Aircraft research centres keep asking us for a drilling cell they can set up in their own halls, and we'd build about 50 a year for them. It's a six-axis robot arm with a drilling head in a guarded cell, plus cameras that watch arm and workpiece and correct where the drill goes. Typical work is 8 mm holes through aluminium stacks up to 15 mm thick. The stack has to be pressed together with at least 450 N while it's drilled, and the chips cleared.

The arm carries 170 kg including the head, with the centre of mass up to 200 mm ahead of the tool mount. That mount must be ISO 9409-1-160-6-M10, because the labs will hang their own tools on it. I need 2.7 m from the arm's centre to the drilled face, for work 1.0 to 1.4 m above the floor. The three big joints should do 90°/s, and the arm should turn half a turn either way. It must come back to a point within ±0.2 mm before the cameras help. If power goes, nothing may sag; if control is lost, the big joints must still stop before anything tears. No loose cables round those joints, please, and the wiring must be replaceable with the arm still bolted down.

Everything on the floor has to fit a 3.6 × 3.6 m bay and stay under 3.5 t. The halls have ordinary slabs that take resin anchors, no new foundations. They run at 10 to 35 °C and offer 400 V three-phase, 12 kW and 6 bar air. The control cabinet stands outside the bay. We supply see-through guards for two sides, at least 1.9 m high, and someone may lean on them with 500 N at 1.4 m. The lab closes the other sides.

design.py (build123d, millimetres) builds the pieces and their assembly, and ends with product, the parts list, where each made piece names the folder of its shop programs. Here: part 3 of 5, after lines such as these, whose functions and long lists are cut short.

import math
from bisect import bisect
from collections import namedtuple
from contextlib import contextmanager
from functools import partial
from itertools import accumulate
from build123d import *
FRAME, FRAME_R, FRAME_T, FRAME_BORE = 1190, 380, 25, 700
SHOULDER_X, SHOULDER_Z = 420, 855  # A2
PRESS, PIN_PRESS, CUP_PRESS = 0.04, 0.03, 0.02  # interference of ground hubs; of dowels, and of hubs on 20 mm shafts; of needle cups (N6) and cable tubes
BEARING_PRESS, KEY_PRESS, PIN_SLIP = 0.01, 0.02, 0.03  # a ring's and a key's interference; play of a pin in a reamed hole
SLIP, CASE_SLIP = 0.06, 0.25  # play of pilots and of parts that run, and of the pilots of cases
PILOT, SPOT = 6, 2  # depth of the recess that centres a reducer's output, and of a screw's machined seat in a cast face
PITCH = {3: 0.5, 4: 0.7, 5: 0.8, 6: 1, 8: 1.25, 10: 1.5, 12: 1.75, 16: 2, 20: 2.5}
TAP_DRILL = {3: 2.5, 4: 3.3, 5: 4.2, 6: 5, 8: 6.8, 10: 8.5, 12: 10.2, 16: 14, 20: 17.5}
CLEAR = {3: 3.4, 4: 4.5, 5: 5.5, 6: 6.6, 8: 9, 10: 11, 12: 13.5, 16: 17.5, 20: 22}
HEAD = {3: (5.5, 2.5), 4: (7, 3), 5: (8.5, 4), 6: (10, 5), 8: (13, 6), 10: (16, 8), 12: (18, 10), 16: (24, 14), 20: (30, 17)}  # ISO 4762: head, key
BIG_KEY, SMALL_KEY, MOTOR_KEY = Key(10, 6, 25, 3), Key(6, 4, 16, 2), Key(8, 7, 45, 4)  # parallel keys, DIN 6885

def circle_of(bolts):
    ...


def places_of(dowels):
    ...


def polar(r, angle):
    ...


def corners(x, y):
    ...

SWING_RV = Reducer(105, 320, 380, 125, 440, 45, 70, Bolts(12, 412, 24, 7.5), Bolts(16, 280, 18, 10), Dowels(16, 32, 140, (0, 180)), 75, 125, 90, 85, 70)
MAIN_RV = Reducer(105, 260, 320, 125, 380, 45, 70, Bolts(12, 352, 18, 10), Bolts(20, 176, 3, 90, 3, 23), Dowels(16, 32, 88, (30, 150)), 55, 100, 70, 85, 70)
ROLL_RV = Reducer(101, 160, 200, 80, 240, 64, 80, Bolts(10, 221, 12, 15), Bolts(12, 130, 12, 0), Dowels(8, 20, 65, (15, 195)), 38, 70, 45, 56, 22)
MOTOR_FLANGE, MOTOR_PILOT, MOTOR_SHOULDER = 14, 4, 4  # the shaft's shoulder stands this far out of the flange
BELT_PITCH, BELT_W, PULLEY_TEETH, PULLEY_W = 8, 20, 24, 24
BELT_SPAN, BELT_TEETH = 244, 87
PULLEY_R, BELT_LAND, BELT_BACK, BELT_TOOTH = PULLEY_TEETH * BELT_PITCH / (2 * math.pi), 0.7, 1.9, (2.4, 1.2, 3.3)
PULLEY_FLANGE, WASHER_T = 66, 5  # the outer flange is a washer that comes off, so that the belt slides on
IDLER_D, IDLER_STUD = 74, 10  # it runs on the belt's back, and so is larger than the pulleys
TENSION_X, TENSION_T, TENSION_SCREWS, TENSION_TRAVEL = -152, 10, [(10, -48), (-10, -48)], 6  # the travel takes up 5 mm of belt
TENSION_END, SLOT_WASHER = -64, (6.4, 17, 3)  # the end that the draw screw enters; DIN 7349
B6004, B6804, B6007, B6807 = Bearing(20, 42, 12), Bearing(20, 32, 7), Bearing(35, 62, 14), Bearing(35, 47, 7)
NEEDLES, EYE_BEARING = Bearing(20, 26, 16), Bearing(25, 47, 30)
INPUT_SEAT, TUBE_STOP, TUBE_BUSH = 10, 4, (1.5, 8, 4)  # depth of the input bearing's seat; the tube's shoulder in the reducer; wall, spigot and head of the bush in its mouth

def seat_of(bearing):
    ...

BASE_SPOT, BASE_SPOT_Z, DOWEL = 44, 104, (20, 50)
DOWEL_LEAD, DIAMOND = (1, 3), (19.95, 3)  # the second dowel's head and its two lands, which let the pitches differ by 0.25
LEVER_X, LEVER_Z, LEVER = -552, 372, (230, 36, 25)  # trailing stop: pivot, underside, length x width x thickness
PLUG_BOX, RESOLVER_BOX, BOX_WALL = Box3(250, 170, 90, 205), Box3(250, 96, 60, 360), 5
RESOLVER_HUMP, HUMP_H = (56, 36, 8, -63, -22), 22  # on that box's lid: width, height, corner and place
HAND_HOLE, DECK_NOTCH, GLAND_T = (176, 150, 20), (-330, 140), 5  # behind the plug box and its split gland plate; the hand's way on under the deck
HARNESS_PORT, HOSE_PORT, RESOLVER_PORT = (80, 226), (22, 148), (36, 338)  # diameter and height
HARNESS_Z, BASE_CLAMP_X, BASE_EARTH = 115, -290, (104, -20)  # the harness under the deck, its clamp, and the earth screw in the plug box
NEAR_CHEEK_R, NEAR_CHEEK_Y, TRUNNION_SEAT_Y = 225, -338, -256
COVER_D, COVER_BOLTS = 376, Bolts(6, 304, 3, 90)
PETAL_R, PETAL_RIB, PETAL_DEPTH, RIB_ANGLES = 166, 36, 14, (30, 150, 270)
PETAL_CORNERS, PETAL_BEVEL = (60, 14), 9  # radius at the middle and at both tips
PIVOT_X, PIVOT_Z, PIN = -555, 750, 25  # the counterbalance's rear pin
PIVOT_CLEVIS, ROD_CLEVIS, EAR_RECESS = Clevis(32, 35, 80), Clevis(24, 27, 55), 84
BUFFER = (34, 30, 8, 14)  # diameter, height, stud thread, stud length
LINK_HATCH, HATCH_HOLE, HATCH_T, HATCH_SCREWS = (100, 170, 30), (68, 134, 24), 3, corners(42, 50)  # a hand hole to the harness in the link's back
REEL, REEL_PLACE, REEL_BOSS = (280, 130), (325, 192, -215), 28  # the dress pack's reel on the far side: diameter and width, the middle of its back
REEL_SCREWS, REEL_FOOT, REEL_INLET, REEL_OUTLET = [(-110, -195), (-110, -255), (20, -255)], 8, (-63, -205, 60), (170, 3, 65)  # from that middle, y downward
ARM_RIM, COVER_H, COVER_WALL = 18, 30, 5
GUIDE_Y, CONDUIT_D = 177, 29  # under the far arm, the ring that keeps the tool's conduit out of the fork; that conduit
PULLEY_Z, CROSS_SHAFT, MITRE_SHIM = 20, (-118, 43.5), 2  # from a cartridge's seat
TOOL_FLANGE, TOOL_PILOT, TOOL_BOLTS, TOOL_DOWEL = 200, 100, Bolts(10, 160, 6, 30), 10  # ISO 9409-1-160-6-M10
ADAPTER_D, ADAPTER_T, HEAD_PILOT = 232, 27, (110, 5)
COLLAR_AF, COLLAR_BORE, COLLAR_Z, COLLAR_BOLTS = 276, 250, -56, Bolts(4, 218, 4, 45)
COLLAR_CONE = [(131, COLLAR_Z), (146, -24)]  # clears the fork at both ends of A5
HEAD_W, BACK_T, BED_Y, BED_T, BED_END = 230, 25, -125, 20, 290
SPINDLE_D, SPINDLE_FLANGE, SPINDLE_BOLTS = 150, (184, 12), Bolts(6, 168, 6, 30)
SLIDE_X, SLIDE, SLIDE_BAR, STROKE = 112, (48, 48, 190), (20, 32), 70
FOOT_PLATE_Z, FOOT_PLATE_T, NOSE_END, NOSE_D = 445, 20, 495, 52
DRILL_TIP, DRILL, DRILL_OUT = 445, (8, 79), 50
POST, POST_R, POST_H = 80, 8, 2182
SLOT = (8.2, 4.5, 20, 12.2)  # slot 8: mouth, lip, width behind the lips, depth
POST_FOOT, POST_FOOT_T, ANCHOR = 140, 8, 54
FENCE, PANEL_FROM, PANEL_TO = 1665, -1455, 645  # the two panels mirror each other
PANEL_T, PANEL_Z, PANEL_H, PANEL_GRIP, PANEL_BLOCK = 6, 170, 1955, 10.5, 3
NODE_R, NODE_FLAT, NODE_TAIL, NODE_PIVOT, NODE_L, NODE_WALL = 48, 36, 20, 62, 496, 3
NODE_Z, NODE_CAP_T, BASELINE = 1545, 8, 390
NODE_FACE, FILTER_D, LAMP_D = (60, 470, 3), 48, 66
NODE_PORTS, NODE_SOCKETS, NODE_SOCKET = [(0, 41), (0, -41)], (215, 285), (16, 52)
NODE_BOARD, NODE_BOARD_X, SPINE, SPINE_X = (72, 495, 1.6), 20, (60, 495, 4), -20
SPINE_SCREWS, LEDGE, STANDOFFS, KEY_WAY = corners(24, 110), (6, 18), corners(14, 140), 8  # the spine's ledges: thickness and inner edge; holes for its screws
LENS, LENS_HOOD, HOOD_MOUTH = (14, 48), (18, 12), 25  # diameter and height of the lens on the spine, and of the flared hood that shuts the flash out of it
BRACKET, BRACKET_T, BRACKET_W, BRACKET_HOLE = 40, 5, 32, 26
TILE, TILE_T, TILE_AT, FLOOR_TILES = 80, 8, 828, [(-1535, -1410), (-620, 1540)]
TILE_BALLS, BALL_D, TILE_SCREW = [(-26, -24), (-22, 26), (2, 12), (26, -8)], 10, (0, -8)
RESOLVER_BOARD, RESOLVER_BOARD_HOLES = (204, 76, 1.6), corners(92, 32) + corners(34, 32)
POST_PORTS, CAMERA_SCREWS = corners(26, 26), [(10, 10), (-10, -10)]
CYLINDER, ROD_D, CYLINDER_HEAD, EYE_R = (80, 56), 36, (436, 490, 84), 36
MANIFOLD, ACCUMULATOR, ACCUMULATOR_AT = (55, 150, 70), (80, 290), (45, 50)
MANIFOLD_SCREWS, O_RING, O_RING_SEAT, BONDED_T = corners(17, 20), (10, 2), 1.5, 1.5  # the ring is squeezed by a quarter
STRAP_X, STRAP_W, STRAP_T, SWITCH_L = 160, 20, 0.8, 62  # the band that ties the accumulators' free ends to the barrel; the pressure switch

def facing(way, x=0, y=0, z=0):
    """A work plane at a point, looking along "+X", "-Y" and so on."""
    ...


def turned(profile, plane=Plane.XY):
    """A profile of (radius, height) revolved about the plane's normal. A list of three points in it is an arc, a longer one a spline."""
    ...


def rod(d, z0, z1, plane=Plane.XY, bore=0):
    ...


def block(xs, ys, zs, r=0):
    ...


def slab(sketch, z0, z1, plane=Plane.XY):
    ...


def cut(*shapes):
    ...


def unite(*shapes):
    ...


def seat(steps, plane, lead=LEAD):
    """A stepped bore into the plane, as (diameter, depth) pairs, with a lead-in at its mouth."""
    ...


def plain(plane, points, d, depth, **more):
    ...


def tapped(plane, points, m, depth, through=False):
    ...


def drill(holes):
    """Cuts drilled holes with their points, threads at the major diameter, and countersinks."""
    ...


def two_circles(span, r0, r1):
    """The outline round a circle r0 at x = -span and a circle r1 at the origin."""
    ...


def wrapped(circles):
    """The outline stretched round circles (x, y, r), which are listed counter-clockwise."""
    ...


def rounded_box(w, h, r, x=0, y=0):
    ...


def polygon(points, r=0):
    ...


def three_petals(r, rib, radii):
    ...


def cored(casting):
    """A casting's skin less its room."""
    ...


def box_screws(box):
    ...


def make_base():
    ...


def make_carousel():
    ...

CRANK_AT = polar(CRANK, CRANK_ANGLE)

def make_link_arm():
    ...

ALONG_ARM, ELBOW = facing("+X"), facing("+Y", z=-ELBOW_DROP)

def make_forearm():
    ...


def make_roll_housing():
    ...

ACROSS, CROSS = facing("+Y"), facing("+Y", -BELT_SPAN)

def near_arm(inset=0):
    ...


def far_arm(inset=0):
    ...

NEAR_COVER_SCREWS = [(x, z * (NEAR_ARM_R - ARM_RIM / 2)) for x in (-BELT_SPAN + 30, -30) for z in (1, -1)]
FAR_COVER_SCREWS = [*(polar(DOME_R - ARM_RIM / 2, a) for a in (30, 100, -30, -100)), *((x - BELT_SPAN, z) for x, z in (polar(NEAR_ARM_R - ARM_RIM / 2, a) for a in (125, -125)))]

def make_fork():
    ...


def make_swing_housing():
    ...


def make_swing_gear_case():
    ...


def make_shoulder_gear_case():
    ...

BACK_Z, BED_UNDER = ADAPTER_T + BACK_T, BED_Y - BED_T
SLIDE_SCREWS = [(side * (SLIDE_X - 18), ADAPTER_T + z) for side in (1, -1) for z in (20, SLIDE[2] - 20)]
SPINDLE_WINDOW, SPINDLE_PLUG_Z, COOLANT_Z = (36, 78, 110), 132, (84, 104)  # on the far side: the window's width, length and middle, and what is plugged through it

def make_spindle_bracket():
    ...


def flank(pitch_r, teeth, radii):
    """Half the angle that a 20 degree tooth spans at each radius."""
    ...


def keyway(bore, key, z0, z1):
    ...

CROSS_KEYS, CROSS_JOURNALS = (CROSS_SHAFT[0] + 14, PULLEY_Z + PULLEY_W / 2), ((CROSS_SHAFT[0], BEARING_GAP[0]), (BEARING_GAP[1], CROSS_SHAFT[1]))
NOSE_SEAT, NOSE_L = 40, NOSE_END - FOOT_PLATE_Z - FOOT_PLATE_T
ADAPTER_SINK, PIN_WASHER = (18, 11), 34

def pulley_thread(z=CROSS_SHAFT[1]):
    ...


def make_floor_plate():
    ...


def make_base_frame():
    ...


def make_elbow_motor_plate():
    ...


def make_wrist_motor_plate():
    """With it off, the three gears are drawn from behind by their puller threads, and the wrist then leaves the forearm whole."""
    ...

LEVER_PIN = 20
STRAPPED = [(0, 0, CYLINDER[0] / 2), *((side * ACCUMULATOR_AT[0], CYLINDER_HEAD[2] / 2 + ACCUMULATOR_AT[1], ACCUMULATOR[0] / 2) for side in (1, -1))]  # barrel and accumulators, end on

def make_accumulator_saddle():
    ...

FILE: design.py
def belt_runs(idler_y):
    """The pitch line, counter-clockwise: (centre, radius, first and last heading, way of turning) round each pulley and the idler."""
    idler, r = (TENSION_X, idler_y), IDLER_D / 2 + BELT_BACK
    down = 180 - math.atan2(idler_y, -TENSION_X) * 180 / math.pi + math.degrees(math.asin((PULLEY_R + r) / math.hypot(*idler)))
    up = 180 + math.atan2(idler_y, BELT_SPAN + TENSION_X) * 180 / math.pi - math.degrees(math.asin((PULLEY_R + r) / math.hypot(BELT_SPAN + TENSION_X, idler_y)))
    return [((0, 0), PULLEY_R, 0, down, 1), (idler, r, down, up, -1), ((-BELT_SPAN, 0), PULLEY_R, up, 360, 1)]


def on_run(run, heading, h=0):
    (x, y), r, _, _, way = run
    u, v = polar(way * r + h, heading - 90)
    return Vector(x + u, y + v)


def belt_lengths(idler_y):
    """Each arc, and the straight that follows it."""
    runs = belt_runs(idler_y)
    return [length for a, b in zip(runs, runs[1:] + runs[:1]) for length in (a[1] * math.radians(abs(a[3] - a[2])), (on_run(b, b[2]) - on_run(a, a[3])).length)]


IDLER_Y = min((y / 100 for y in range(2000, 4000)), key=lambda y: abs(sum(belt_lengths(y)) - BELT_TEETH * BELT_PITCH))  # where the belt is taut


def tension_outline():
    with BuildSketch() as sketch:
        add(rounded_box(40, IDLER_Y + 14 - TENSION_END, 5, 0, (IDLER_Y + 14 + TENSION_END) / 2))
        with Locations(*TENSION_SCREWS):
            SlotCenterToCenter(TENSION_TRAVEL, 7.2, rotation=90, mode=Mode.SUBTRACT)
    return sketch.sketch


def tension_holes():
    return tapped(facing("+Z", z=TENSION_T), [(0, IDLER_Y)], IDLER_STUD, TENSION_T, through=True) + tapped(facing("-Y", 0, TENSION_END, TENSION_T / 2), [(0, 0)], 5, 19)


def make_tension_slide():
    with BuildPart() as part:
        add(slab(tension_outline(), 0, TENSION_T))
        drill(tension_holes())
    return part.part


def pulley_washer_hole():
    return plain(facing("+Z", z=WASHER_T), [(0, 0)], CLEAR[5], WASHER_T + 1, sink=11.3)


def make_pulley_washer():
    with BuildPart() as part:
        add(rod(PULLEY_FLANGE, 0, WASHER_T))
        drill(pulley_washer_hole())
    return part.part


def pin_washer_outline():
    return pierced(disc(PIN_WASHER), [(0, 0)], CLEAR[8])


def make_pin_washer():
    return slab(pin_washer_outline(), 0, WASHER_T)


SLIDE_Y = BED_UNDER - SLIDE[1] / 2
TRAY, TRAY_SCREWS = (2 * SLIDE_X + SLIDE_BAR[0], 140, 3), corners(SLIDE_X, 50)
TRAY_Z = FOOT_PLATE_Z - 5 - TRAY[1] / 2


def foot_outline():
    half, low, high = SLIDE_X + 14, SLIDE_Y - 18, SLIDE_Y + 18
    with BuildSketch() as sketch:
        Polygon((-half, low), (half, low), (half, high), (0, 72), (-half, high), align=None)
        fillet(sketch.vertices().sort_by(Axis.Y)[-1], 34)
        fillet(sketch.vertices().sort_by(Axis.Y)[:4], 5)
        add(polygon([(-88, high + 4), (88, high + 4), (0, -22)], 12), mode=Mode.SUBTRACT)
    return sketch.sketch


def foot_holes():
    return plain(facing("+Z", z=FOOT_PLATE_T), [(SLIDE_X, SLIDE_Y), (-SLIDE_X, SLIDE_Y)], CLEAR[8], FOOT_PLATE_T + 1)


def make_pressure_foot():
    with BuildPart() as part:
        add(slab(foot_outline(), 0, FOOT_PLATE_T))
        cut(seat([(NOSE_SEAT, FOOT_PLATE_T + 1)], facing("+Z", z=FOOT_PLATE_T)))
        drill(foot_holes())
    return part.part


def pierced(outline, points, d):
    with BuildSketch() as sketch:
        add(outline)
        with Locations(*points):
            Circle(d / 2, mode=Mode.SUBTRACT)
    return sketch.sketch


def tray_outline():
    return pierced(rounded_box(*TRAY[:2], 4), TRAY_SCREWS, CLEAR[4])


def make_chip_tray():
    return slab(tray_outline(), 0, TRAY[2])


def tile_holes():
    top = facing("+Z", z=TILE_T)
    return plain(top, TILE_BALLS, 3, 5.5) + plain(top, [TILE_SCREW], CLEAR[6], TILE_T + 1, sink=13.6)


def make_target_tile():
    with BuildPart() as part:
        add(slab(rounded_box(TILE, TILE, 4), 0, TILE_T))
        drill(tile_holes())
    return part.part


# ================================================================ covers and boxes
COVER_TOP, COVER_GRIP, BELT_COVER_GRIP = TRUNNION_SEAT_Y - NEAR_CHEEK_Y + 8, 76, 11


def shoulder_cover_casting():
    r, top = COVER_D / 2, COVER_TOP
    under = top - PETAL_DEPTH - COVER_WALL
    with BuildPart() as part:
        add(turned([(0, under), (r - COVER_WALL, under), (r - COVER_WALL, under - 16), (r, under - 16), [(r, top - 8), (r - 2.3, top - 2.3), (r - 8, top)], (0, top)]))
        for x, y in circle_of(COVER_BOLTS):
            add(rod(20, 0, under + 1, facing("+Z", x, y)))
    with BuildPart() as petals:
        add(slab(three_petals(PETAL_R, PETAL_RIB, PETAL_CORNERS), top - PETAL_DEPTH, top + 1))
        chamfer(petals.edges().group_by(Axis.Z)[0], PETAL_BEVEL)
    return part.part, petals.part

def screwed_down(casting, points, m, grip, top):
    """A cover with counterbored holes for its screws."""
    with BuildPart() as part:
        cored(casting)
        for x, y in points:
            cut(rod(HEAD[m][0] + 1, grip, top + 1, facing("+Z", x, y)), rod(CLEAR[m], -1, grip + 1, facing("+Z", x, y)))
    return part.part


def make_shoulder_cover():
    return screwed_down(shoulder_cover_casting(), circle_of(COVER_BOLTS), 6, COVER_GRIP, COVER_TOP)


def belt_cover_casting(outline, edge=20):
    with BuildPart() as part:
        add(slab(outline(), 0, COVER_H))
        fillet(part.edges().group_by(Axis.Z)[-1], edge)
        cut(slab(rounded_box(150, 90, 6, -BELT_SPAN / 2), COVER_H - 1, COVER_H + 1))
    with BuildPart() as room:
        add(slab(outline(ARM_RIM), -1, COVER_H - COVER_WALL))
        fillet(room.edges().group_by(Axis.Z)[-1], 4)
    return part.part, room.part


def make_near_belt_cover():
    return screwed_down(belt_cover_casting(near_arm), NEAR_COVER_SCREWS, 5, BELT_COVER_GRIP, COVER_H)


def make_far_belt_cover():
    return screwed_down(belt_cover_casting(far_arm), FAR_COVER_SCREWS, 5, BELT_COVER_GRIP, COVER_H)


Socket = namedtuple("Socket", "w h y screws")
POWER_SOCKET, WRIST_SOCKET = Socket(112, 36, 5, corners(65, 17.5)), Socket(86, 36, -49, corners(51.5, 16))  # heavy-duty connectors, sizes 24 B and 16 B
ROUND_SOCKETS = [(-84, WRIST_SOCKET.y), *((x, PLUG_BOX.z - HOSE_PORT[1]) for x in (-56, 0, 56))]  # data; air, coolant back and out
PARTITION, BOX_DRAINS = (34, 39), [(-80, 0), (80, 0)]  # y runs downward: the couplings have a drained room of their own under the contacts
BOX_GRIP, BOX_LID = 36, 8
BOARD_SEAT = RESOLVER_BOX.depth - BOX_LID - 6


def box_casting(box, bosses=()):
    with BuildPart() as skin:
        add(slab(rounded_box(box.w, box.h, 8), 0, box.depth))
        fillet(skin.edges().group_by(Axis.Z)[-1], 4)
        if box is RESOLVER_BOX:
            add(slab(rounded_box(*RESOLVER_HUMP), box.depth - 1, box.depth + HUMP_H))
            fillet(skin.edges().group_by(Axis.Z)[-1], 4)
    with BuildPart() as room:
        add(slab(rounded_box(box.w - 2 * BOX_WALL, box.h - 2 * BOX_WALL, 4), -1, box.depth - BOX_LID))
        cut(*(slab(rounded_box(28, 28, 8, x + math.copysign(4, x), y + math.copysign(4, y)), -2, box.depth) for x, y in box_screws(box)))
        cut(*(rod(9, BOARD_SEAT, box.depth, facing("+Z", x, y)) for x, y in bosses))
        if box is PLUG_BOX:
            cut(block((-box.w, box.w), PARTITION, (-2, box.depth)))
        else:
            w, h, r, *middle = RESOLVER_HUMP
            add(slab(rounded_box(w - 2 * BOX_WALL, h - 2 * BOX_WALL, r - BOX_WALL, *middle), BOARD_SEAT, box.depth + HUMP_H - BOX_WALL))
    return skin.part, room.part


def plug_box_holes():
    top = facing("+Z", z=PLUG_BOX.depth)
    holes = tapped(top, [(x, socket.y + y) for socket in (POWER_SOCKET, WRIST_SOCKET) for x, y in socket.screws], 4, BOX_LID, through=True)
    holes += plain(facing("+Y", 0, PLUG_BOX.h / 2, PLUG_BOX.depth / 2), BOX_DRAINS, 8, BOX_WALL + 1)
    return holes + plain(top, ROUND_SOCKETS, 18.5, 16, tap=20, tap_depth=12, pitch=1.5)


def make_plug_box():
    with BuildPart() as part:
        add(screwed_down(box_casting(PLUG_BOX), box_screws(PLUG_BOX), 6, BOX_GRIP, PLUG_BOX.depth))
        cut(*(slab(rounded_box(socket.w, socket.h, 4.5, 0, socket.y), 20, PLUG_BOX.depth + 1) for socket in (POWER_SOCKET, WRIST_SOCKET)))
        drill(plug_box_holes())
    return part.part


def gland_outline():
    """One half; the two close round the grommets of harness and hoses. The earth lug lies on the base in its window."""
    with BuildSketch() as sketch:
        add(pierced(rounded_box(PLUG_BOX.w, PLUG_BOX.h, 8), box_screws(PLUG_BOX), CLEAR[6]))
        Rectangle(PLUG_BOX.w, 2 * PLUG_BOX.h, align=(Align.MAX, Align.CENTER), mode=Mode.SUBTRACT)
        for d, z in (HARNESS_PORT, HOSE_PORT):
            with Locations((0, PLUG_BOX.z - z)):
                Circle(d / 2, mode=Mode.SUBTRACT)
        add(rounded_box(16, 34, 6, BASE_EARTH[0], BASE_EARTH[1] - 6), mode=Mode.SUBTRACT)
    return sketch.sketch


def make_gland_plate():
    return slab(gland_outline(), 0, GLAND_T)


def hatch_outline():
    return pierced(rounded_box(*LINK_HATCH), HATCH_SCREWS, CLEAR[5])


def make_link_hatch():
    return slab(hatch_outline(), 0, HATCH_T)


def resolver_box_holes():
    return plain(facing("-Z", z=BOARD_SEAT), RESOLVER_BOARD_HOLES, TAP_DRILL[3], 10, tap=3, tap_depth=8)


def make_resolver_box():
    with BuildPart() as part:
        add(screwed_down(box_casting(RESOLVER_BOX, RESOLVER_BOARD_HOLES), box_screws(RESOLVER_BOX), 6, BOX_GRIP, RESOLVER_BOX.depth))
        drill(resolver_box_holes())
    return part.part


COLLAR_WEB = 12


def collar_ball_planes():
    return [Plane(Vector(*polar(COLLAR_AF / 2, a)) + Vector(*polar(shift, a + 90), z), z_dir=Vector(*polar(1, a)))
            for a in range(0, 360, 45) for shift, z in ((-22, -10), (22, -22))]


def make_target_collar():
    with BuildPart() as part:
        with BuildSketch(Plane.XY.offset(COLLAR_Z)):
            RegularPolygon(COLLAR_AF / 2, 8, major_radius=False, rotation=22.5)
            fillet(vertices(), 50)
        extrude(amount=-COLLAR_Z)
        cut(turned([*COLLAR_CONE, (COLLAR_AF, COLLAR_CONE[1][1]), (COLLAR_AF, COLLAR_Z)]))
        cut(rod(COLLAR_BORE, COLLAR_Z - 1, -COLLAR_WEB), rod(TOOL_FLANGE + 2, -COLLAR_WEB - 1, 1))
        with Locations((0, 0, COLLAR_Z)), PolarLocations(COLLAR_AF / 2, 16):
            Box(50, 12, 20, mode=Mode.SUBTRACT)
        cut(*(rod(3.2, -7, 1, plane) for plane in collar_ball_planes()))
        cut(*(rod(CLEAR[4], -COLLAR_WEB - 1, 1, facing("+Z", x, y)) for x, y in circle_of(COLLAR_BOLTS)))
    return part.part


# ================================================================ fence and nodes
def post_outline():
    mouth, lip, wide, deep = SLOT
    half = POST / 2
    with BuildSketch() as sketch:
        RectangleRounded(POST, POST, POST_R)
        RectangleRounded(30, 30, 4, mode=Mode.SUBTRACT)
        with PolarLocations(0, 4):
            add(polygon([(half + 1, -mouth / 2), (half + 1, mouth / 2), (half - lip, mouth / 2), (half - lip, wide / 2), (half - deep + 3, wide / 2), (half - deep, wide / 2 - 3),
                         (half - deep, 3 - wide / 2), (half - deep + 3, -wide / 2), (half - lip, -wide / 2), (half - lip, -mouth / 2)]), mode=Mode.SUBTRACT)
            add(rounded_box(6.5, 34, 2, 21.5), mode=Mode.SUBTRACT)
        with Locations(*POST_PORTS):
            Circle(TAP_DRILL[8] / 2, mode=Mode.SUBTRACT)
    return sketch.sketch


def post_holes():
    return tapped(facing("-Z"), POST_PORTS, 8, 22)


def make_post():
    with BuildPart() as part:
        add(slab(post_outline(), 0, POST_H))
        drill(post_holes())
    return part.part


def post_foot_outline():
    return pierced(rounded_box(POST_FOOT, POST_FOOT, 3), corners(ANCHOR, ANCHOR), 11)


def post_foot_holes():
    return plain(facing("-Z"), POST_PORTS, CLEAR[8], POST_FOOT_T + 1, sink=18)


def make_post_foot():
    with BuildPart() as part:
        add(slab(post_foot_outline(), 0, POST_FOOT_T))
        drill(post_foot_holes())
    return part.part


PANEL_W = PANEL_TO - PANEL_FROM - POST + 2 * PANEL_GRIP
CORNER_PANEL_W = FENCE - PANEL_TO - POST + 2 * PANEL_GRIP


def make_panel(w=PANEL_W):
    with BuildPart() as part:
        Box(w, PANEL_H, PANEL_T, align=(Align.CENTER, Align.CENTER, Align.MIN))
    return part.part


def make_glazing_channel():  # its legs are squeezed by 15% in the slot's mouth
    half, ends = SLOT[0] / 2 + 0.2, (-PANEL_H / 2, PANEL_H / 2)
    with BuildPart() as part:
        add(block((-PANEL_GRIP, SLOT[3] - PANEL_GRIP), ends, (-half, half)))
        cut(block((-PANEL_GRIP, 0), ends, (-PANEL_T / 2, PANEL_T / 2)))
    return part.part


def make_setting_block():
    deep, half = SLOT[3] - SLOT[1] - 0.1, SLOT[2] / 2 - 0.1
    return slab(polygon([(-half, -0.1), (-half, 3 - deep), (3 - half, -deep), (half - 3, -deep), (half, 3 - deep), (half, -0.1)]), -PANEL_BLOCK / 2, PANEL_BLOCK / 2, facing("+X"))


def node_outline(inset=0):
    """Round, with a flat toward +x and a tail that ends about the swivel."""
    with BuildSketch() as sketch:
        Circle(NODE_R - inset)
        with Locations((-NODE_PIVOT / 2, 0)):
            SlotCenterToCenter(NODE_PIVOT, 2 * (NODE_TAIL - inset))
        with Locations((NODE_FLAT - inset, 0)):
            Rectangle(NODE_R, 2 * NODE_R, align=(Align.MIN, Align.CENTER), mode=Mode.SUBTRACT)
        fillet([v for v in sketch.vertices() if -NODE_PIVOT + 1 < v.X < -1], 3.5)
    return sketch.sketch


def node_section():
    with BuildSketch() as ribs:
        w, _, t = NODE_BOARD
        with Locations((NODE_BOARD_X + t / 2, 0)):  # grooves that guide the board
            Rectangle(t + 4.6, 2 * NODE_R)
            Rectangle(t + 5, w - 5, mode=Mode.SUBTRACT)
            Rectangle(t + 0.6, w + 1, mode=Mode.SUBTRACT)
        with Locations((SPINE_X - LEDGE[0] / 2, 0)):  # ledges that the spine is screwed to
            Rectangle(LEDGE[0], 2 * NODE_R)
            Rectangle(LEDGE[0] + 1, 2 * LEDGE[1], mode=Mode.SUBTRACT)
        with Locations(*NODE_PORTS):
            RectangleRounded(11, 11, 3)
        with Locations((-NODE_PIVOT, 0)):
            Circle(7.5)
            Rectangle(NODE_TAIL, NODE_WALL, align=(Align.MAX, Align.CENTER))
        add(node_outline(1), mode=Mode.INTERSECT)
    with BuildSketch() as sketch:
        add(node_outline())
        add(node_outline(NODE_WALL), mode=Mode.SUBTRACT)
        add(ribs.sketch)
        with Locations(*NODE_PORTS):
            Circle(TAP_DRILL[4] / 2, mode=Mode.SUBTRACT)
        with Locations((-NODE_PIVOT, 0)):
            Circle(TAP_DRILL[8] / 2, mode=Mode.SUBTRACT)
    return sketch.sketch


LENSES, WINDOW_D, SOCKET_X = [(0, BASELINE / 2), (0, -BASELINE / 2)], FILTER_D - 4, -NODE_PIVOT + 5


def node_holes():
    holes = plain(facing("+X", NODE_FLAT, 0, NODE_L / 2), SPINE_SCREWS, KEY_WAY, NODE_WALL + 3) + tapped(facing("+X", SPINE_X, 0, NODE_L / 2), SPINE_SCREWS, 4, LEDGE[0], through=True)
    return holes + [h for plane in (facing("-Z"), facing("+Z", z=NODE_L)) for h in tapped(plane, NODE_PORTS, 4, 12) + tapped(plane, [(-NODE_PIVOT, 0)], 8, 17)]


def make_node_body():
    with BuildPart() as part:
        add(slab(node_section(), 0, NODE_L))
        for _, z in LENSES:
            cut(rod(WINDOW_D, -NODE_WALL - 1, 1, facing("+X", NODE_FLAT, 0, NODE_L / 2 + z)))
        for z in NODE_SOCKETS:
            cut(slab(rounded_box(NODE_SOCKET[0] - 3, NODE_SOCKET[1] - 4, 2.5), -NODE_WALL - 3, 1, facing("+Y", SOCKET_X, NODE_TAIL, z)))
        drill(node_holes())
    return part.part


LAMP_T, NODE_CABLE_X, CABLE_BUSH = 3, -39, (8, 5)


def cap_holes():
    top = facing("+Z", z=NODE_CAP_T)
    return plain(top, NODE_PORTS, CLEAR[4], NODE_CAP_T + 1, sink=9) + plain(top, [(-NODE_PIVOT, 0)], CLEAR[8], NODE_CAP_T + 1) + plain(top, [(12, 0)], 12, NODE_CAP_T + 1) + plain(top, [(NODE_CABLE_X, 0)], CABLE_BUSH[0], NODE_CAP_T + 1)


def make_node_cap():
    with BuildPart() as part:
        add(slab(node_outline(), 0, NODE_CAP_T))
        cut(rod(LAMP_D + 0.2, NODE_CAP_T - LAMP_T, NODE_CAP_T + 1))
        drill(cap_holes())
    return part.part


def disc(d):
    with BuildSketch() as sketch:
        Circle(d / 2)
    return sketch.sketch


def face_outline():
    with BuildSketch() as sketch:
        SlotOverall(NODE_FACE[1], NODE_FACE[0], rotation=90)
    return pierced(sketch.sketch, LENSES, FILTER_D + 0.4)


def make_node_face():
    return slab(face_outline(), 0, NODE_FACE[2])


def make_lens_filter():
    return slab(disc(FILTER_D), 0, NODE_FACE[2])


def make_status_window():
    return slab(disc(LAMP_D), 0, LAMP_T)


def spine_outline():
    with BuildSketch() as sketch:
        RectangleRounded(*SPINE[:2], 1)
        with Locations((0, SPINE[1] / 2), (0, -SPINE[1] / 2)):  # the cable's way
            SlotOverall(60, 12, rotation=90, mode=Mode.SUBTRACT)
    return pierced(pierced(sketch.sketch, [(u, y - v) for _, y in LENSES for u, v in CAMERA_SCREWS] + STANDOFFS, 4), SPINE_SCREWS, CLEAR[4])


def make_camera_spine():
    return slab(spine_outline(), 0, SPINE[2])


def bracket_leg_holes():
    return plain(facing("+X", BRACKET_T, BRACKET_HOLE), [(0, 0)], CLEAR[6], BRACKET_T + 1, sink=13.6) + plain(facing("-Y", BRACKET_HOLE), [(0, 0)], CLEAR[8], BRACKET_T + 1)


def make_node_bracket():
    with BuildPart() as part:
        add(slab(polygon([(0, 0), (BRACKET, 0), (BRACKET, BRACKET_T), (BRACKET_T, BRACKET_T), (BRACKET_T, BRACKET), (0, BRACKET)]), -BRACKET_W / 2, BRACKET_W / 2))
        drill(bracket_leg_holes())
    return part.part


LENS_HOLE = LENS[0] + 2


def make_node_board():
    with BuildPart() as part:
        Box(*NODE_BOARD, align=(Align.CENTER, Align.CENTER, Align.MIN))
        with Locations(*LENSES):
            Cylinder(LENS_HOLE / 2, 10, mode=Mode.SUBTRACT)
        with Locations(*SPINE_SCREWS):
            Cylinder(KEY_WAY / 2, 10, mode=Mode.SUBTRACT)
        with Locations(*STANDOFFS):
            Cylinder(1.6, 10, mode=Mode.SUBTRACT)
    return part.part


def make_resolver_board():
    with BuildPart() as part:
        Box(*RESOLVER_BOARD, align=(Align.CENTER, Align.CENTER, Align.MIN))
        with Locations(*RESOLVER_BOARD_HOLES):
            Cylinder(1.6, 10, mode=Mode.SUBTRACT)
    return part.part


# ================================================================ bought pieces, to their outside sizes
RUN = 0.05  # gap between the parts of a bought unit


def through_bolted(rv):
    return rv.flange_to == rv.length


def reducer_threads(rv):
    return [] if through_bolted(rv) else tapped(facing("-Z"), circle_of(rv.output_bolts), rv.output_bolts.m, 1.5 * rv.output_bolts.m + 8)


def make_reducer_case(rv):
    inner, body = rv.output / 2 + RUN, (rv.body - SLIP) / 2
    profile = [(inner, PILOT + 4), (body - 1, PILOT + 4), (body, PILOT + 5), (body, rv.flange_from), (rv.flange / 2, rv.flange_from), (rv.flange / 2, rv.flange_to)]
    if through_bolted(rv):
        profile += [(inner, rv.length)]
    else:
        profile += [(body, rv.flange_to), (body, rv.length - 1), (body - 1, rv.length), (rv.input_d / 2, rv.length), (rv.input_d / 2, rv.length - 6), (inner, rv.length - 6)]
    with BuildPart() as part:
        add(turned(profile))
        cut(*(rod(CLEAR[rv.case_bolts.m], rv.flange_from - 1, rv.flange_to + 1, facing("+Z", x, y)) for x, y in circle_of(rv.case_bolts)))
    return part.part


CARRIER_GRIP = 56


def make_reducer_output(rv):
    top = rv.length if through_bolted(rv) else rv.length - 6 - RUN
    with BuildPart() as part:
        add(turned([(0, 0), (rv.output / 2 - 1, 0), (rv.output / 2, 1), (rv.output / 2, top), (rv.input_d / 2, top), (rv.input_d / 2, rv.foot), (0, rv.foot)]))
        if rv is ROLL_RV:
            cut(rod(rv.bore + RUN, -1, top), rod(seat_of(B6007), -1, B6007.width), rod(B6007.outer - 8, -1, B6007.width + 2))
        elif rv.bore:
            cut(seat([(rv.bore - CUP_PRESS, rv.foot - TUBE_STOP), (rv.bore - 4, rv.foot + 1)], facing("+Z", z=rv.foot)))
        cut(*(rod(rv.dowels.d - PIN_PRESS, -rv.dowels.length / 2, 1, facing("-Z", x, -y)) for x, y in places_of(rv.dowels)))
        if through_bolted(rv):
            for x, y in circle_of(rv.output_bolts):
                cut(rod(CLEAR[rv.output_bolts.m], -1, top, facing("+Z", x, y)), rod(19, CARRIER_GRIP, top + 1, facing("+Z", x, y)))
        else:
            drill(reducer_threads(rv))
    return part.part


def shaft_key(d, key, z):
    with BuildSketch() as outline:
        SlotOverall(key.length, key.w, rotation=90)
    return slab(outline.sketch, d / 2 - key.sunk, d / 2 - key.sunk + key.h, facing("+X", z=z))


def stub_thread(rv):
    return [] if rv.input_bore else pulley_thread(rv.flange_from + CROSS_SHAFT[1])


def make_reducer_input(rv):
    key = BIG_KEY if rv in (SWING_RV, MAIN_RV) else SMALL_KEY
    with BuildPart() as part:
        add(rod(rv.input_d - 2 * RUN, rv.foot + RUN, rv.length, bore=rv.bore + 2 * bool(rv.bore)))
        if rv.input_bore:
            cut(seat([(rv.input_bore - (PRESS if rv.bore else PIN_PRESS), rv.length - rv.input_from)], facing("+Z", z=rv.length)), keyway(rv.input_bore, key, rv.input_from, rv.length + 1))
        else:
            floor = rv.flange_from
            unite(rod(28, rv.length - 1, floor + PULLEY_Z), rod(B6004.bore, rv.length, floor + CROSS_SHAFT[1]), shaft_key(B6004.bore, key, floor + CROSS_KEYS[1]))
            drill(stub_thread(rv))
    return part.part


def motor_rooms(motor):
    """Bore of the case, and where stator, brake and resolver end."""
    return motor.side - 22, motor.length - 95, motor.length - 45, motor.length - 18


def motor_plugs(motor):
    """The mouths of the power plug and the resolver plug; both look toward the flange."""
    return [(side * motor.side / 7, -motor.side / 2 - 18, z) for side, z in ((1, motor.length - 150), (-1, motor.length - 62))]


def make_motor_case(motor):
    half, c = motor.side / 2, motor.corner
    bore, _, brake_end, resolver_end = motor_rooms(motor)
    with BuildSketch() as body:
        Rectangle(motor.side, motor.side)
        chamfer(body.vertices(), c)
        with Locations(*corners(half, half)):
            Rectangle(2 * c + 2, 2 * c + 2, mode=Mode.SUBTRACT)
        with Locations(*corners(half, half - c - 9), *corners(half - c - 9, half)):  # grooves that leave a rib along each edge
            Rectangle(5, 5, mode=Mode.SUBTRACT)
    with BuildPart() as part:
        unite(rod(motor.pilot, 0.5 - MOTOR_PILOT, 1), slab(rounded_box(motor.side, motor.side, 14), 0, MOTOR_FLANGE), slab(body.sketch, 1, motor.length - 8), rod(motor.side - 14, 1, motor.length))
        for (x, y, z), d, length in zip(motor_plugs(motor), (26, 20), (60, 44)):
            unite(rod(d, z, z + length, facing("+Z", x, y)), rod(d - 4, 0, 20, facing("+Y", x, y, z + length - d / 2 - 2)))
        cut(rod(bore, MOTOR_FLANGE + 6, resolver_end + 6), rod(motor.shaft + 2 + 2 * RUN, -4, motor.length - 6), rod(motor.shaft + 6 + 2 * RUN, -4, 8), rod(14, motor.length - 3, motor.length + 1))
        cut(*(rod(CLEAR[motor.bolts.m], -1, MOTOR_FLANGE + 1, facing("+Z", x, y)) for x, y in circle_of(motor.bolts)))
    return part.part


def make_motor_stator(motor):
    bore, end, _, _ = motor_rooms(motor)
    return rod(bore, MOTOR_FLANGE + 6, end, bore=0.6 * bore + 1)


def make_motor_brake(motor):
    bore, start, end, _ = motor_rooms(motor)
    return turned([(bore / 2, start + 8), (bore / 2, end), (motor.shaft / 2 + 3, end), (motor.shaft / 2 + 3, start + 22), (bore / 2 - 10, start + 22), (bore / 2 - 10, start + 8)])


def make_motor_resolver(motor):
    _, _, start, end = motor_rooms(motor)
    return rod(64, start + 6, end + 6, bore=motor.shaft + 3)


def make_motor_rotor(motor):
    bore, end, _, _ = motor_rooms(motor)
    key = MOTOR_KEY._replace(length=motor.shaft_length - 10)
    with BuildPart() as part:
        unite(rod(motor.shaft, -motor.shaft_length, 0), rod(motor.shaft + 6, -MOTOR_SHOULDER, 7), rod(motor.shaft + 2, -1, motor.length - 6 - RUN), rod(0.6 * bore, MOTOR_FLANGE + 6 + RUN, end - 12))
        unite(rod(bore - 24, end + 16, end + 22 - RUN), shaft_key(motor.shaft, key, -motor.shaft_length / 2 - 2))  # brake disc and key
        drill(tapped(facing("-Z", z=-motor.shaft_length), [(0, 0)], 8, 19))  # a screw in this thread draws the pinion on, which spares the bearings
    return part.part


def make_mitre_gear(mitre, bore):
    """Straight teeth; the apex is the origin and the hub lies toward +z."""
    m, r = mitre.module, mitre.module * mitre.teeth / 2
    cone = r * math.sqrt(2)
    toe, out = 1 - mitre.face / cone, Vector(1, 0, -1).normalized()
    tip, back = [(r + h * out.X, r + h * out.Z) for h in (m, -2 * m)]
    radii = [cone + h * m for h in (-1.25, -0.7, -0.3, 0.1, 0.5, 1.3)]
    gap = [(q, math.pi / (mitre.teeth * math.sqrt(2)) - h) for q, h in zip(radii, flank(cone, mitre.teeth * math.sqrt(2), radii))]
    points = [Vector(r, side * q * math.sin(h), r) + out * (q * math.cos(h) - cone) for side in (1, -1) for q, h in gap[::side]]
    space = Solid.make_loft([Wire.make_polygon([p * k for p in points]) for k in (toe - 0.05, 1.05)], ruled=True)
    with BuildPart() as part:
        add(turned([(bore / 2, toe * back[1]), (toe * back[0], toe * back[1]), (toe * tip[0], toe * tip[1]), tip, back, (mitre.hub / 2, back[1]), (mitre.hub / 2, mitre.back), (bore / 2, mitre.back)]))
        add([space.rotate(Axis.Z, (k + 0.5) * 360 / mitre.teeth) for k in range(mitre.teeth)], mode=Mode.SUBTRACT)
        cut(keyway(round(bore), SMALL_KEY, 0, mitre.back + 1))
    return part.part


def make_pulley():
    r, (top, bottom, deep) = PULLEY_R - BELT_LAND, BELT_TOOTH
    with BuildSketch() as teeth:
        Circle(r)
        with PolarLocations(r, PULLEY_TEETH):
            add(polygon([(0.5, top + 0.5), (-deep - 0.3, bottom + 0.3), (-deep - 0.3, -bottom - 0.3), (0.5, -top - 0.5)]), mode=Mode.SUBTRACT)
    with BuildPart() as part:
        unite(slab(teeth.sketch, 2, PULLEY_W), rod(PULLEY_FLANGE, 0, 2))
        cut(rod(B6004.bore + 0.01, -1, PULLEY_W + 1), keyway(B6004.bore, SMALL_KEY, -1, PULLEY_W + 1))
    return part.part


def belt_point(s, h):
    """The point s along the loop, counter-clockwise from the far side of the pulley at the origin, and h outside the pitch line."""
    runs, lengths = belt_runs(IDLER_Y), belt_lengths(IDLER_Y)
    s, starts = (s + math.pi * PULLEY_R / 2) % sum(lengths), [0, *accumulate(lengths)]
    k = bisect(starts, s) - 1
    run, part = runs[k // 2], (s - starts[k]) / lengths[k]
    if k % 2:
        return tuple(on_run(run, run[3], h) + Vector(*polar(s - starts[k], run[3])))[:2]
    return tuple(on_run(run, run[2] + part * (run[3] - run[2]), h))[:2]


def make_belt():
    (top, bottom, deep), runs = BELT_TOOTH, belt_runs(IDLER_Y)
    inside = [belt_point(k * BELT_PITCH + u, h) for k in range(BELT_TEETH) for u, h in ((-top, -BELT_LAND), (-bottom, -BELT_LAND - deep), (bottom, -BELT_LAND - deep), (top, -BELT_LAND))]
    with BuildPart() as part:
        with BuildSketch():
            with BuildLine():
                for run, following in zip(runs, runs[1:] + runs[:1]):
                    ThreePointArc(*(on_run(run, heading, BELT_BACK) for heading in (run[2], (run[2] + run[3]) / 2, run[3])))
                    Line(on_run(run, run[3], BELT_BACK), on_run(following, following[2], BELT_BACK))
            make_face()
        extrude(amount=BELT_W, dir=(0, 0, 1))
        cut(slab(polygon(inside), -1, BELT_W + 1))
    return part.part


IDLER_Z = PULLEY_Z - TENSION_T + 1


def make_idler_stud():
    high = IDLER_Z + PULLEY_W
    with BuildPart() as part:
        unite(rod(IDLER_STUD, -TENSION_T, 0), rod(24, 0, IDLER_Z - RUN), rod(17, 1, high + 1), rod(24, high + RUN, high + 3))
        cut(hexagon(8, high - 3, high + 4))
    return part.part


def make_idler_roller():
    return rod(IDLER_D, IDLER_Z, IDLER_Z + PULLEY_W, bore=17 + 2 * RUN)


def make_ring(bearing, outer):
    """The bore is drawn at the low end of its tolerance."""
    split = bearing.bore + 0.32 * (bearing.outer - bearing.bore)
    return rod(bearing.outer, 0, bearing.width, bore=split + 2 * RUN) if outer else rod(split, 0, bearing.width, bore=bearing.bore - BEARING_PRESS)


def make_needle_bearing():
    return rod(NEEDLES.outer, 0, NEEDLES.width, bore=NEEDLES.bore + RUN)


def make_seal(seal):
    r, big, w = seal.bore / 2, seal.outer / 2, seal.width
    return turned([(big, 0), (big, w), (r + 1.6, w), (r + 1.4, w - 3), (r, 2.2), (r + 1.6, 0.4), (r + 2.6, 0.4), (r + 2.6, w - 2.2), (big - 2.2, w - 2.2), (big - 2.2, 0)])


def make_tube_bush(hollow):
    """Its rounded mouth guards the cables, and its cone leads the seal onto the tube."""
    (wall, spigot, head), r, big = TUBE_BUSH, hollow.tube_bore / 2, hollow.rv.bore / 2
    return turned([(r - wall, -spigot), (r + 0.05, -spigot), (r + 0.05, 0), (big, 0), (big - 1.2, head), [(r + 1, head), (r - 0.8, head - 0.7), (r - wall, head - 2.5)]])


def make_keyed_spacer(bore, length):
    with BuildPart() as part:
        add(rod(bore + 10, 0, length, bore=bore + 0.1))
        cut(keyway(bore, MOTOR_KEY._replace(w=MOTOR_KEY.w + 0.1), -1, length + 1))
    return part.part


def make_key(key):
    return shaft_key(2 * key.sunk, key, 0)


def hexagon(af, z0, z1):
    with BuildSketch() as sketch:
        RegularPolygon(af / 2, 6, major_radius=False)
    return slab(sketch.sketch, z0, z1)


def make_cap_screw(m, length):
    head, af = HEAD[m]
    with BuildPart() as part:
        add(turned([(0, -length), (0.45 * m, -length), (m / 2, 0.05 * m - length), (m / 2, 0), (head / 2, 0), (head / 2, 0.9 * m), (0.44 * head, m), (0, m)]))
        cut(hexagon(af, 0.45 * m, m + 1))
    return part.part


def make_countersunk_screw(m, length):
    with BuildPart() as part:
        add(turned([(0, -length), (m / 2, -length), (m / 2, -0.62 * m), (1.12 * m, 0), (0, 0)]))
        cut(hexagon({4: 2.5, 5: 3, 6: 4, 8: 5}[m], -0.45 * m, 1))
    return part.part


def make_set_screw(m, length):
    with BuildPart() as part:
        add(rod(m, -length, 0))
        cut(hexagon(m / 2, -length / 2, 1))
    return part.part


def make_shoulder_screw():
    with BuildPart() as part:
        unite(rod(16, -18, 0), rod(LEVER_PIN - SLIP, 0, LEVER[2] + 0.2), rod(30, LEVER[2] + 0.2, LEVER[2] + 14))
        cut(hexagon(10, LEVER[2] + 6, LEVER[2] + 15))
    return part.part


def make_fill_coupling():
    with BuildPart() as part:
        unite(rod(12, -14, 0), hexagon(19, 0, 8), rod(14, 7, 14), rod(19, 13, 28))
        cut(rod(4, -15, 4))
    return part.part


def make_pressure_gauge():
    with BuildPart() as part:
        unite(rod(12, -14, 0), hexagon(19, 0, 10), rod(63, 9, 36))
        cut(rod(4, -15, 4), rod(57, 34, 37))
        unite(block((-22, 6), (-1, 1), (33, 35)), *(block((22, 27), (-0.5, 0.5), (33, 34.5)).rotate(Axis.Z, angle) for angle in range(-45, 226, 27)))
    return part.part


def make_pressure_switch():
    with BuildPart() as part:
        unite(rod(12, -14, 0), hexagon(24, 0, 14), rod(23, 13, SWITCH_L - 14), rod(14, 20, SWITCH_L))
        cut(rod(4, -15, 4))
    return part.part


def make_burst_disc():
    """Its cap lets the oil out sideways."""
    with BuildPart() as part:
        unite(rod(12, -14, 0), hexagon(19, 0, 12), rod(18, 11, 26))
        cut(rod(6, -15, 10), rod(6, 10.3, 22), rod(5, -10, 10, facing("+X", z=18)))
    return part.part


def make_band_clamp():
    top = STRAPPED[1][1] + STRAPPED[1][2]
    with BuildPart() as part:
        add(slab(wrapped([(x, y, r + STRAP_T) for x, y, r in STRAPPED]), 0, STRAP_W))
        unite(block((-14, 14), (top, top + 13), (2, STRAP_W - 2), 2), hexagon(8, 13, 22).moved(facing("+X", 0, top + 7, STRAP_W / 2).location))
        cut(slab(wrapped(STRAPPED), -1, STRAP_W + 1))
    return part.part


def make_base_dowel():
    (d, length), (deep, long) = DOWEL, DOWEL_LEAD
    return turned([(0, 0), (d / 2 - deep, 0), (d / 2, long), (d / 2, length - long), (d / 2 - deep, length), (0, length)])


def make_diamond_pin():
    """Its lands lie along x."""
    (head, land), length = DIAMOND, DOWEL[1]
    with BuildPart() as part:
        add(make_base_dowel())
        cut(rod(2 * head, FRAME_T, length, bore=head))
        for x, y in corners(1, 1):
            cut(slab(polygon([(x * head / 2, y * land / 2), (0, y * 0.35 * head), (0, y * head), (x * head, y * head), (x * head, y * land / 2)]), FRAME_T, length + 1))
    return part.part


REEL_PLUGS = {"spindle": (0, -10, 26, 34), "air": (0, 16, 12, 20), "coolant out": (16, 16, 12, 20), "coolant back": (-16, 16, 12, 20)}  # place across and down, diameter, length


def reel_inlet(name):
    (x, y, z), (across, down, _, length) = REEL_INLET, REEL_PLUGS[name]
    return facing("-X", x - length, y + down, z + across)


def make_dress_reel():  # its drum and spring are closed in, and aren't drawn
    (d, w), (x, y, z), outlet = REEL, REEL_INLET, facing("+X", *REEL_OUTLET)
    with BuildPart() as part:
        add(turned([(0, 0), (d / 2, 0), [(d / 2, w - 12), (d / 2 - 3.5, w - 3.5), (d / 2 - 12, w)], (0, w)]))
        add(slab(pierced(wrapped([*((u, v, REEL_BOSS / 2) for u, v in REEL_SCREWS), (0, 0, d / 4)]), REEL_SCREWS, CLEAR[8]), 0, REEL_FOOT))
        unite(block((x, x + 40), (y - 26, -d / 4), (z - 28, z + 28), 3), *(rod(plug, -length - 1, 0, reel_inlet(name)) for name, (_, _, plug, length) in REEL_PLUGS.items()))
        add(turned([(0, -REEL_OUTLET[0]), (24, -REEL_OUTLET[0]), (24, -24), (34, 0), (30, 0), (CONDUIT_D / 2 + 1, -24), (0, -24)], outlet))
    return part.part


def make_air_tee():
    """One branch lies on its axis, the other along y."""
    with BuildPart() as part:
        unite(rod(5, -4, 0), hexagon(12, 0, 4), rod(11.8, 3, TEE[0] + 20), rod(11.8, 0, TEE[1], facing("+Y", z=TEE[0])))
        cut(rod(2.5, -5, TEE[0] + 8), rod(2.5, 0, 8, facing("+Y", z=TEE[0])), rod(6, TEE[0] + 7, TEE[0] + 21), rod(6, 7, TEE[1] + 1, facing("+Y", z=TEE[0])))
    return part.part


def make_lens_hood():
    (d, h), bore, pupil = LENS_HOOD, LENS[0] - 0.4, SPINE_X + SPINE[2] + LENS[1] - NODE_FLAT
    return turned([(bore / 2, -h), (d / 2, -h), (d / 2, pupil - 1), (HOOD_MOUTH / 2 + 1, -0.7), (HOOD_MOUTH / 2 + 1, 0.3), (HOOD_MOUTH / 2, 0.3), (bore / 2, pupil)])


def make_o_ring():
    bore, cord = O_RING
    with BuildPart() as part:
        Torus((bore + cord) / 2, cord / 2)
    return part.part


def make_air_fitting(m=5, stud=4):
    with BuildPart() as part:
        unite(rod(m, -stud, 0), hexagon(12, 0, 4), rod(11.8, 3, 16.5), rod(10.5, 16, AIR_FITTING))
        cut(rod(m / 2, -stud - 1, 3), rod(6, 2, AIR_FITTING + 1))
    return part.part


def make_cable_clamp(bore, reach):
    """The ring's axis lies along x."""
    with BuildPart() as part:
        unite(rod(8, -14, 0), hexagon(13, 0, reach - bore / 2 - 2), rod(bore + 10, -10, 10, facing("+X", z=reach), bore))
    return part.part


def make_grommet(hole, wall, bore):
    """Its rim lies on the wall, at z = 0."""
    r = hole / 2 + 1
    return turned([(bore / 2, 3), (r + 4, 3), (r + 4, 0), (r, 0), (r, -wall), (bore / 2, -wall)])


def make_gland_grommet(hole, bore):
    """The gland plate lies in its groove."""
    r, t = hole / 2 + 0.3, GLAND_T
    return turned([(bore / 2, -3), (r + 4, -3), (r + 4, 0), (r, 0), (r, t), (r + 4, t), (r + 4, t + 3), (bore / 2, t + 3)])


LUG_BARREL = (-14, 0, 13)


def make_earth_lug():
    x, _, top = LUG_BARREL
    with BuildPart() as part:
        unite(slab(two_circles(-x, 3.5, 6), 0, 1), rod(6, 0.5, top, facing("+Z", x)))
        cut(rod(6.4, -1, 2))
    return part.part


def make_buffer(size=BUFFER):
    d, h, m, stud = size
    return turned([(0, -stud), (m / 2, -stud), (m / 2, 0), (d / 2, 0), (d / 2, h - 4), (d / 2 - 4, h), (0, h)])


def make_slot_nut(m):
    with BuildPart() as part:
        add(slab(polygon([(-6.75, 0), (-6.75, -4), (-4.35, -6.4), (4.35, -6.4), (6.75, -4), (6.75, 0), (3.9, 0), (3.9, 1.2), (-3.9, 1.2), (-3.9, 0)]), -11, 11, facing("+X")))
        cut(rod(m, -8, 2))
    return part.part


def make_target_ball():
    r = BALL_D / 2
    return turned([(0, -5), (1.48, -5), (1.48, 0), (3, 0), [(3, 2), (r, 6), (0, 6 + r)]])


ROD_EYE = math.dist((PIVOT_X, PIVOT_Z), (SHOULDER_X + CRANK_AT[0], SHOULDER_Z + CRANK_AT[1]))
PISTON = (72, 100)
HEAD_MIDDLE, HEAD_TOP = sum(CYLINDER_HEAD[:2]) / 2, CYLINDER_HEAD[2] / 2


def cylinder_threads():
    return tapped(facing("+Z", HEAD_MIDDLE, 0, HEAD_TOP), MANIFOLD_SCREWS, 6, 13)

def make_balancer_barrel():
    x0, x1, _ = CYLINDER_HEAD
    with BuildPart() as part:
        unite(rod(2 * EYE_R + 12, 1 - PIVOT_CLEVIS.seat, PIVOT_CLEVIS.seat - 1, ACROSS), block((0, 64), (-24, 24), (-26, 26)), rod(CYLINDER[0], 52, x0 + 1, ALONG_ARM))
        add(slab(rounded_box(2 * HEAD_TOP, 2 * HEAD_TOP, 8), x0, x1, ALONG_ARM))
        cut(rod(seat_of(EYE_BEARING), -40, 40, ACROSS), rod(CYLINDER[1], 62, x0 + 4, ALONG_ARM), rod(ROD_D + 8, x0, HEAD_MIDDLE + 6, ALONG_ARM), rod(ROD_D + 2 * RUN, x0, x1 + 1, ALONG_ARM))
        cut(rod(8, 0, HEAD_TOP + 1, facing("+Z", HEAD_MIDDLE)))
        drill(cylinder_threads())
    return part.part


def make_balancer_rod():
    eye = facing("+Y", ROD_EYE)
    with BuildPart() as part:
        unite(rod(CYLINDER[1] - 2 * RUN, *PISTON, ALONG_ARM), rod(ROD_D, PISTON[0] + 1, ROD_EYE - 20, ALONG_ARM), rod(2 * EYE_R, 1 - ROD_CLEVIS.seat, ROD_CLEVIS.seat - 1, eye))
        cut(rod(seat_of(EYE_BEARING), -40, 40, eye))
    return part.part


def make_accumulator():
    r, length = ACCUMULATOR[0] / 2, ACCUMULATOR[1]
    with BuildPart() as part:
        add(turned([(0, -18), (8, -18), (8, 0), (17, 0), (17, 22), (r - 8, 26), (r, 36), (r, length + 12), (r - 8, length + 20), (8, length + 20), (8, length + 32), (0, length + 32)]))
        cut(rod(2 * r - 14, 42, length - 30), rod(8, -19, 43))
    return part.part


SPINDLE_NOSE = BED_END + SPINDLE_FLANGE[1] + 14


SPINDLE_SOCKET, COOLANT_PORTS, SPINDLE_PLUG_L = facing("+X", 60, 0, SPINDLE_PLUG_Z), [facing("+X", 68, 0, z) for z in COOLANT_Z], 58


def spindle_threads():
    return plain(SPINDLE_SOCKET, [(0, 0)], 22, 10, tap=23, tap_depth=10, pitch=1) + [h for port in COOLANT_PORTS for h in plain(port, [(0, 0)], 7, 11, tap=8, tap_depth=9, pitch=1)]


def make_spindle_plug():
    with BuildPart() as part:
        unite(rod(23, -8, 0), rod(26, 0, SPINDLE_PLUG_L - 12), hexagon(22, SPINDLE_PLUG_L - 13, SPINDLE_PLUG_L))
    return part.part


def make_spindle_case():
    d, t = SPINDLE_FLANGE
    with BuildPart() as part:
        add(turned([(0, BACK_Z + 16), (SPINDLE_D / 2 - 4, BACK_Z + 16), (SPINDLE_D / 2 - 4, BED_END - 44), (SPINDLE_D / 2, BED_END - 40), (SPINDLE_D / 2, BED_END), (d / 2, BED_END), (d / 2, BED_END + t - 2),
                    (d / 2 - 2, BED_END + t), (62, BED_END + t), (62, BED_END + t - 5), (52, BED_END + t - 5), (46, SPINDLE_NOSE), (0, SPINDLE_NOSE)]))
        cut(rod(84 + 2 * RUN, BACK_Z + 40, BED_END - 60), rod(56 + 2 * RUN, BACK_Z + 26, SPINDLE_NOSE + 1))
        cut(*(rod(CLEAR[6], BED_END - 1, BED_END + t + 1, facing("+Z", x, y)) for x, y in circle_of(SPINDLE_BOLTS)))
        cut(rod(28, 0, 20, SPINDLE_SOCKET), *(rod(16, 0, 10, port) for port in COOLANT_PORTS))
        drill(spindle_threads())
    return part.part


def make_spindle_shaft():
    """With its HSK 50 shrink holder."""
    low, high, grip = BACK_Z + 40 + RUN, BED_END - 60 - RUN, DRILL[0] / 2 - 0.015
    return turned([(0, BACK_Z + 27), (28, BACK_Z + 27), (28, low), (42, low), (42, high), (28, high), (28, SPINDLE_NOSE + 4), (25, SPINDLE_NOSE + 4), (25, SPINDLE_NOSE + 24), (14, SPINDLE_NOSE + 28),
                   (12, DRILL_TIP - DRILL_OUT), (grip, DRILL_TIP - DRILL_OUT), (grip, DRILL_TIP - DRILL[1]), (0, DRILL_TIP - DRILL[1])])


def make_drill():  # its flutes and the relief of its lips are left off
    d, length = DRILL
    return turned([(0, -length), (d / 2, -length), (d / 2, -0.3 * d), (0, 0)])


SLIDE_PISTON, SLIDE_PORT_Z, AIR_FITTING = (4, ADAPTER_T + SLIDE[2] - 82, ADAPTER_T + SLIDE[2] - 12), ADAPTER_T + 60, 19
TEE = (12, 20)  # height and length of its side branch


def slide_port(side, x=0, y=0):
    return facing("+X" if side > 0 else "-X", x + side * SLIDE[0] / 2, y, SLIDE_PORT_Z)


def slide_ports():
    return [h for side in (1, -1) for h in tapped(slide_port(side), [(0, 0)], 5, 6)]


def bar_section(more=0):
    return rounded_box(SLIDE_BAR[0] + more, SLIDE_BAR[1] + more, 3 + more / 2)


def make_slide_body():  # its piston, spring and ball guide are drawn as one block
    (w, h, length), (more, z0, z1) = SLIDE, SLIDE_PISTON
    with BuildPart() as part:
        add(slab(rounded_box(w, h, 2), ADAPTER_T, ADAPTER_T + length))
        cut(slab(bar_section(more + 2 * RUN), z0 - STROKE, z1), slab(bar_section(2 * RUN), z1 - 1, ADAPTER_T + length + 1))
        cut(*(rod(CLEAR[5], -h, h, facing("+Y", way * 18, 0, z)) for way in (1, -1) for _, z in SLIDE_SCREWS[:2]))
        drill(slide_ports())
    return part.part


def slide_threads():
    return tapped(facing("+Z", z=FOOT_PLATE_Z), [(0, 0)], 8, 20) + tapped(facing("+Y", y=SLIDE_BAR[1] / 2), [(0, -TRAY_Z - z) for z in (50, -50)], 4, 10)


def make_slide_bar():
    more, z0, z1 = SLIDE_PISTON
    with BuildPart() as part:
        unite(slab(bar_section(more), z0, z1), slab(bar_section(), z0 + 1, FOOT_PLATE_Z))
        drill(slide_threads())
    return part.part


def camera_threads():
    return tapped(facing("-Z"), CAMERA_SCREWS, 3, 6)


def make_camera():
    d, top = LENS
    with BuildPart() as part:
        unite(slab(rounded_box(29, 29, 2), 0, 30), turned([(0, 29), (d / 2, 29), (d / 2, top), (4, top), (3, top - 0.5), (0, top - 0.5)]))
        drill(camera_threads())
    return part.part


STANDOFF_L = NODE_BOARD_X - SPINE_X - SPINE[2]


def standoff_threads():
    return tapped(facing("-Z"), [(0, 0)], 3, 10) + tapped(facing("+Z", z=STANDOFF_L), [(0, 0)], 3, 10)


def make_standoff():
    with BuildPart() as part:
        add(hexagon(5.5, 0, STANDOFF_L))
        drill(standoff_threads())
    return part.part


def make_port_cover():
    w, h = NODE_SOCKET
    with BuildPart() as part:
        unite(slab(rounded_box(w, h, 3), 0, 2), slab(rounded_box(w - 2.6, h - 3.6, 2.7), -NODE_WALL - 2, 1), slab(rounded_box(w - 1.6, h - 2.6, 3), -NODE_WALL - 2, -NODE_WALL - 0.2))
    return part.part


def make_heavy_socket(socket):
    w, h, _, holes = socket
    with BuildPart() as part:
        unite(slab(rounded_box(w + 30, h + 9, 4), 0, 4), slab(rounded_box(w, h, 4), 1, 28), slab(rounded_box(w - 2, h - 2, 4), -14, 1))
        cut(slab(rounded_box(w - 8, h - 8, 2), 12, 29), *(rod(CLEAR[4], -1, 5, facing("+Z", x, y)) for x, y in holes))
    return part.part


def make_round_socket():
    with BuildPart() as part:
        unite(rod(20, -10, 0), hexagon(27, 0, 6), rod(23, 5, 24))
        cut(rod(17, 12, 25))
    return part.part


def make_air_coupling():
    with BuildPart() as part:
        unite(rod(20, -10, 0), hexagon(24, 0, 8), rod(14, 7, 24))
        cut(rod(6, -11, 25))
    return part.part


# ================================================================ the list of pieces
WHITE, BLACK, DARK, MAGENTA = "white paint", "black paint", "#3c4046 paint", "#a0146e plastic"
IRON, CAST_ALLOY, ALLOY, PROFILE = "ductile iron", "aluminium A356", "aluminium 6061-T6", "aluminium 6063-T6"
MILD, TOUGH, SHAFTING = "mild steel S235", "alloy steel 42CrMo4", "hardened shaft steel"
MAKERS, PIECES = {}, {}


def made(name, make, material, finish):
    MAKERS[name], PIECES[name] = make, {"folder": make.__name__.removeprefix("make_"), "material": material, "finish": finish}


def bought(name, make, sold_as, finish="steel", **more):
    MAKERS[name], PIECES[name] = make, {"bought": sold_as, "finish": finish, **more}


def stud(d, length, pitch=None):
    return [{"male": True, "d": d, "pitch": pitch or PITCH[d], "from": (0, 0, 0), "to": (0, 0, -length)}]


made("Floor plate", make_floor_plate, MILD, "#d2d2d7 paint")
made("Base frame", make_base_frame, MILD, "#2e2e30 paint")
made("Base", make_base, IRON, WHITE)
made("Carousel", make_carousel, IRON, WHITE)
made("Link arm", make_link_arm, IRON, WHITE)
made("Forearm", make_forearm, CAST_ALLOY, WHITE)
made("Roll housing", make_roll_housing, CAST_ALLOY, WHITE)
made("Fork", make_fork, CAST_ALLOY, WHITE)
made("Swing housing", make_swing_housing, CAST_ALLOY, WHITE)
made("Swing gear case", make_swing_gear_case, CAST_ALLOY, WHITE)
made("Shoulder gear case", make_shoulder_gear_case, CAST_ALLOY, WHITE)
made("Near belt cover", make_near_belt_cover, CAST_ALLOY, WHITE)
made("Far belt cover", make_far_belt_cover, CAST_ALLOY, WHITE)
made("Spindle bracket", make_spindle_bracket, CAST_ALLOY, BLACK)
made("Elbow motor plate", make_elbow_motor_plate, ALLOY, WHITE)
made("Wrist motor plate", make_wrist_motor_plate, ALLOY, WHITE)
made("Shoulder cover", make_shoulder_cover, CAST_ALLOY, WHITE)
made("Plug box", make_plug_box, CAST_ALLOY, BLACK)
made("Resolver box", make_resolver_box, CAST_ALLOY, BLACK)
made("Gland plate", make_gland_plate, "aluminium 5052-H32", "aluminium")
made("Link hatch", make_link_hatch, "aluminium 5052-H32", WHITE)
made("Accumulator saddle", make_accumulator_saddle, "rubber NBR", "black rubber")
made("Target collar", make_target_collar, "PA12", "black plastic")
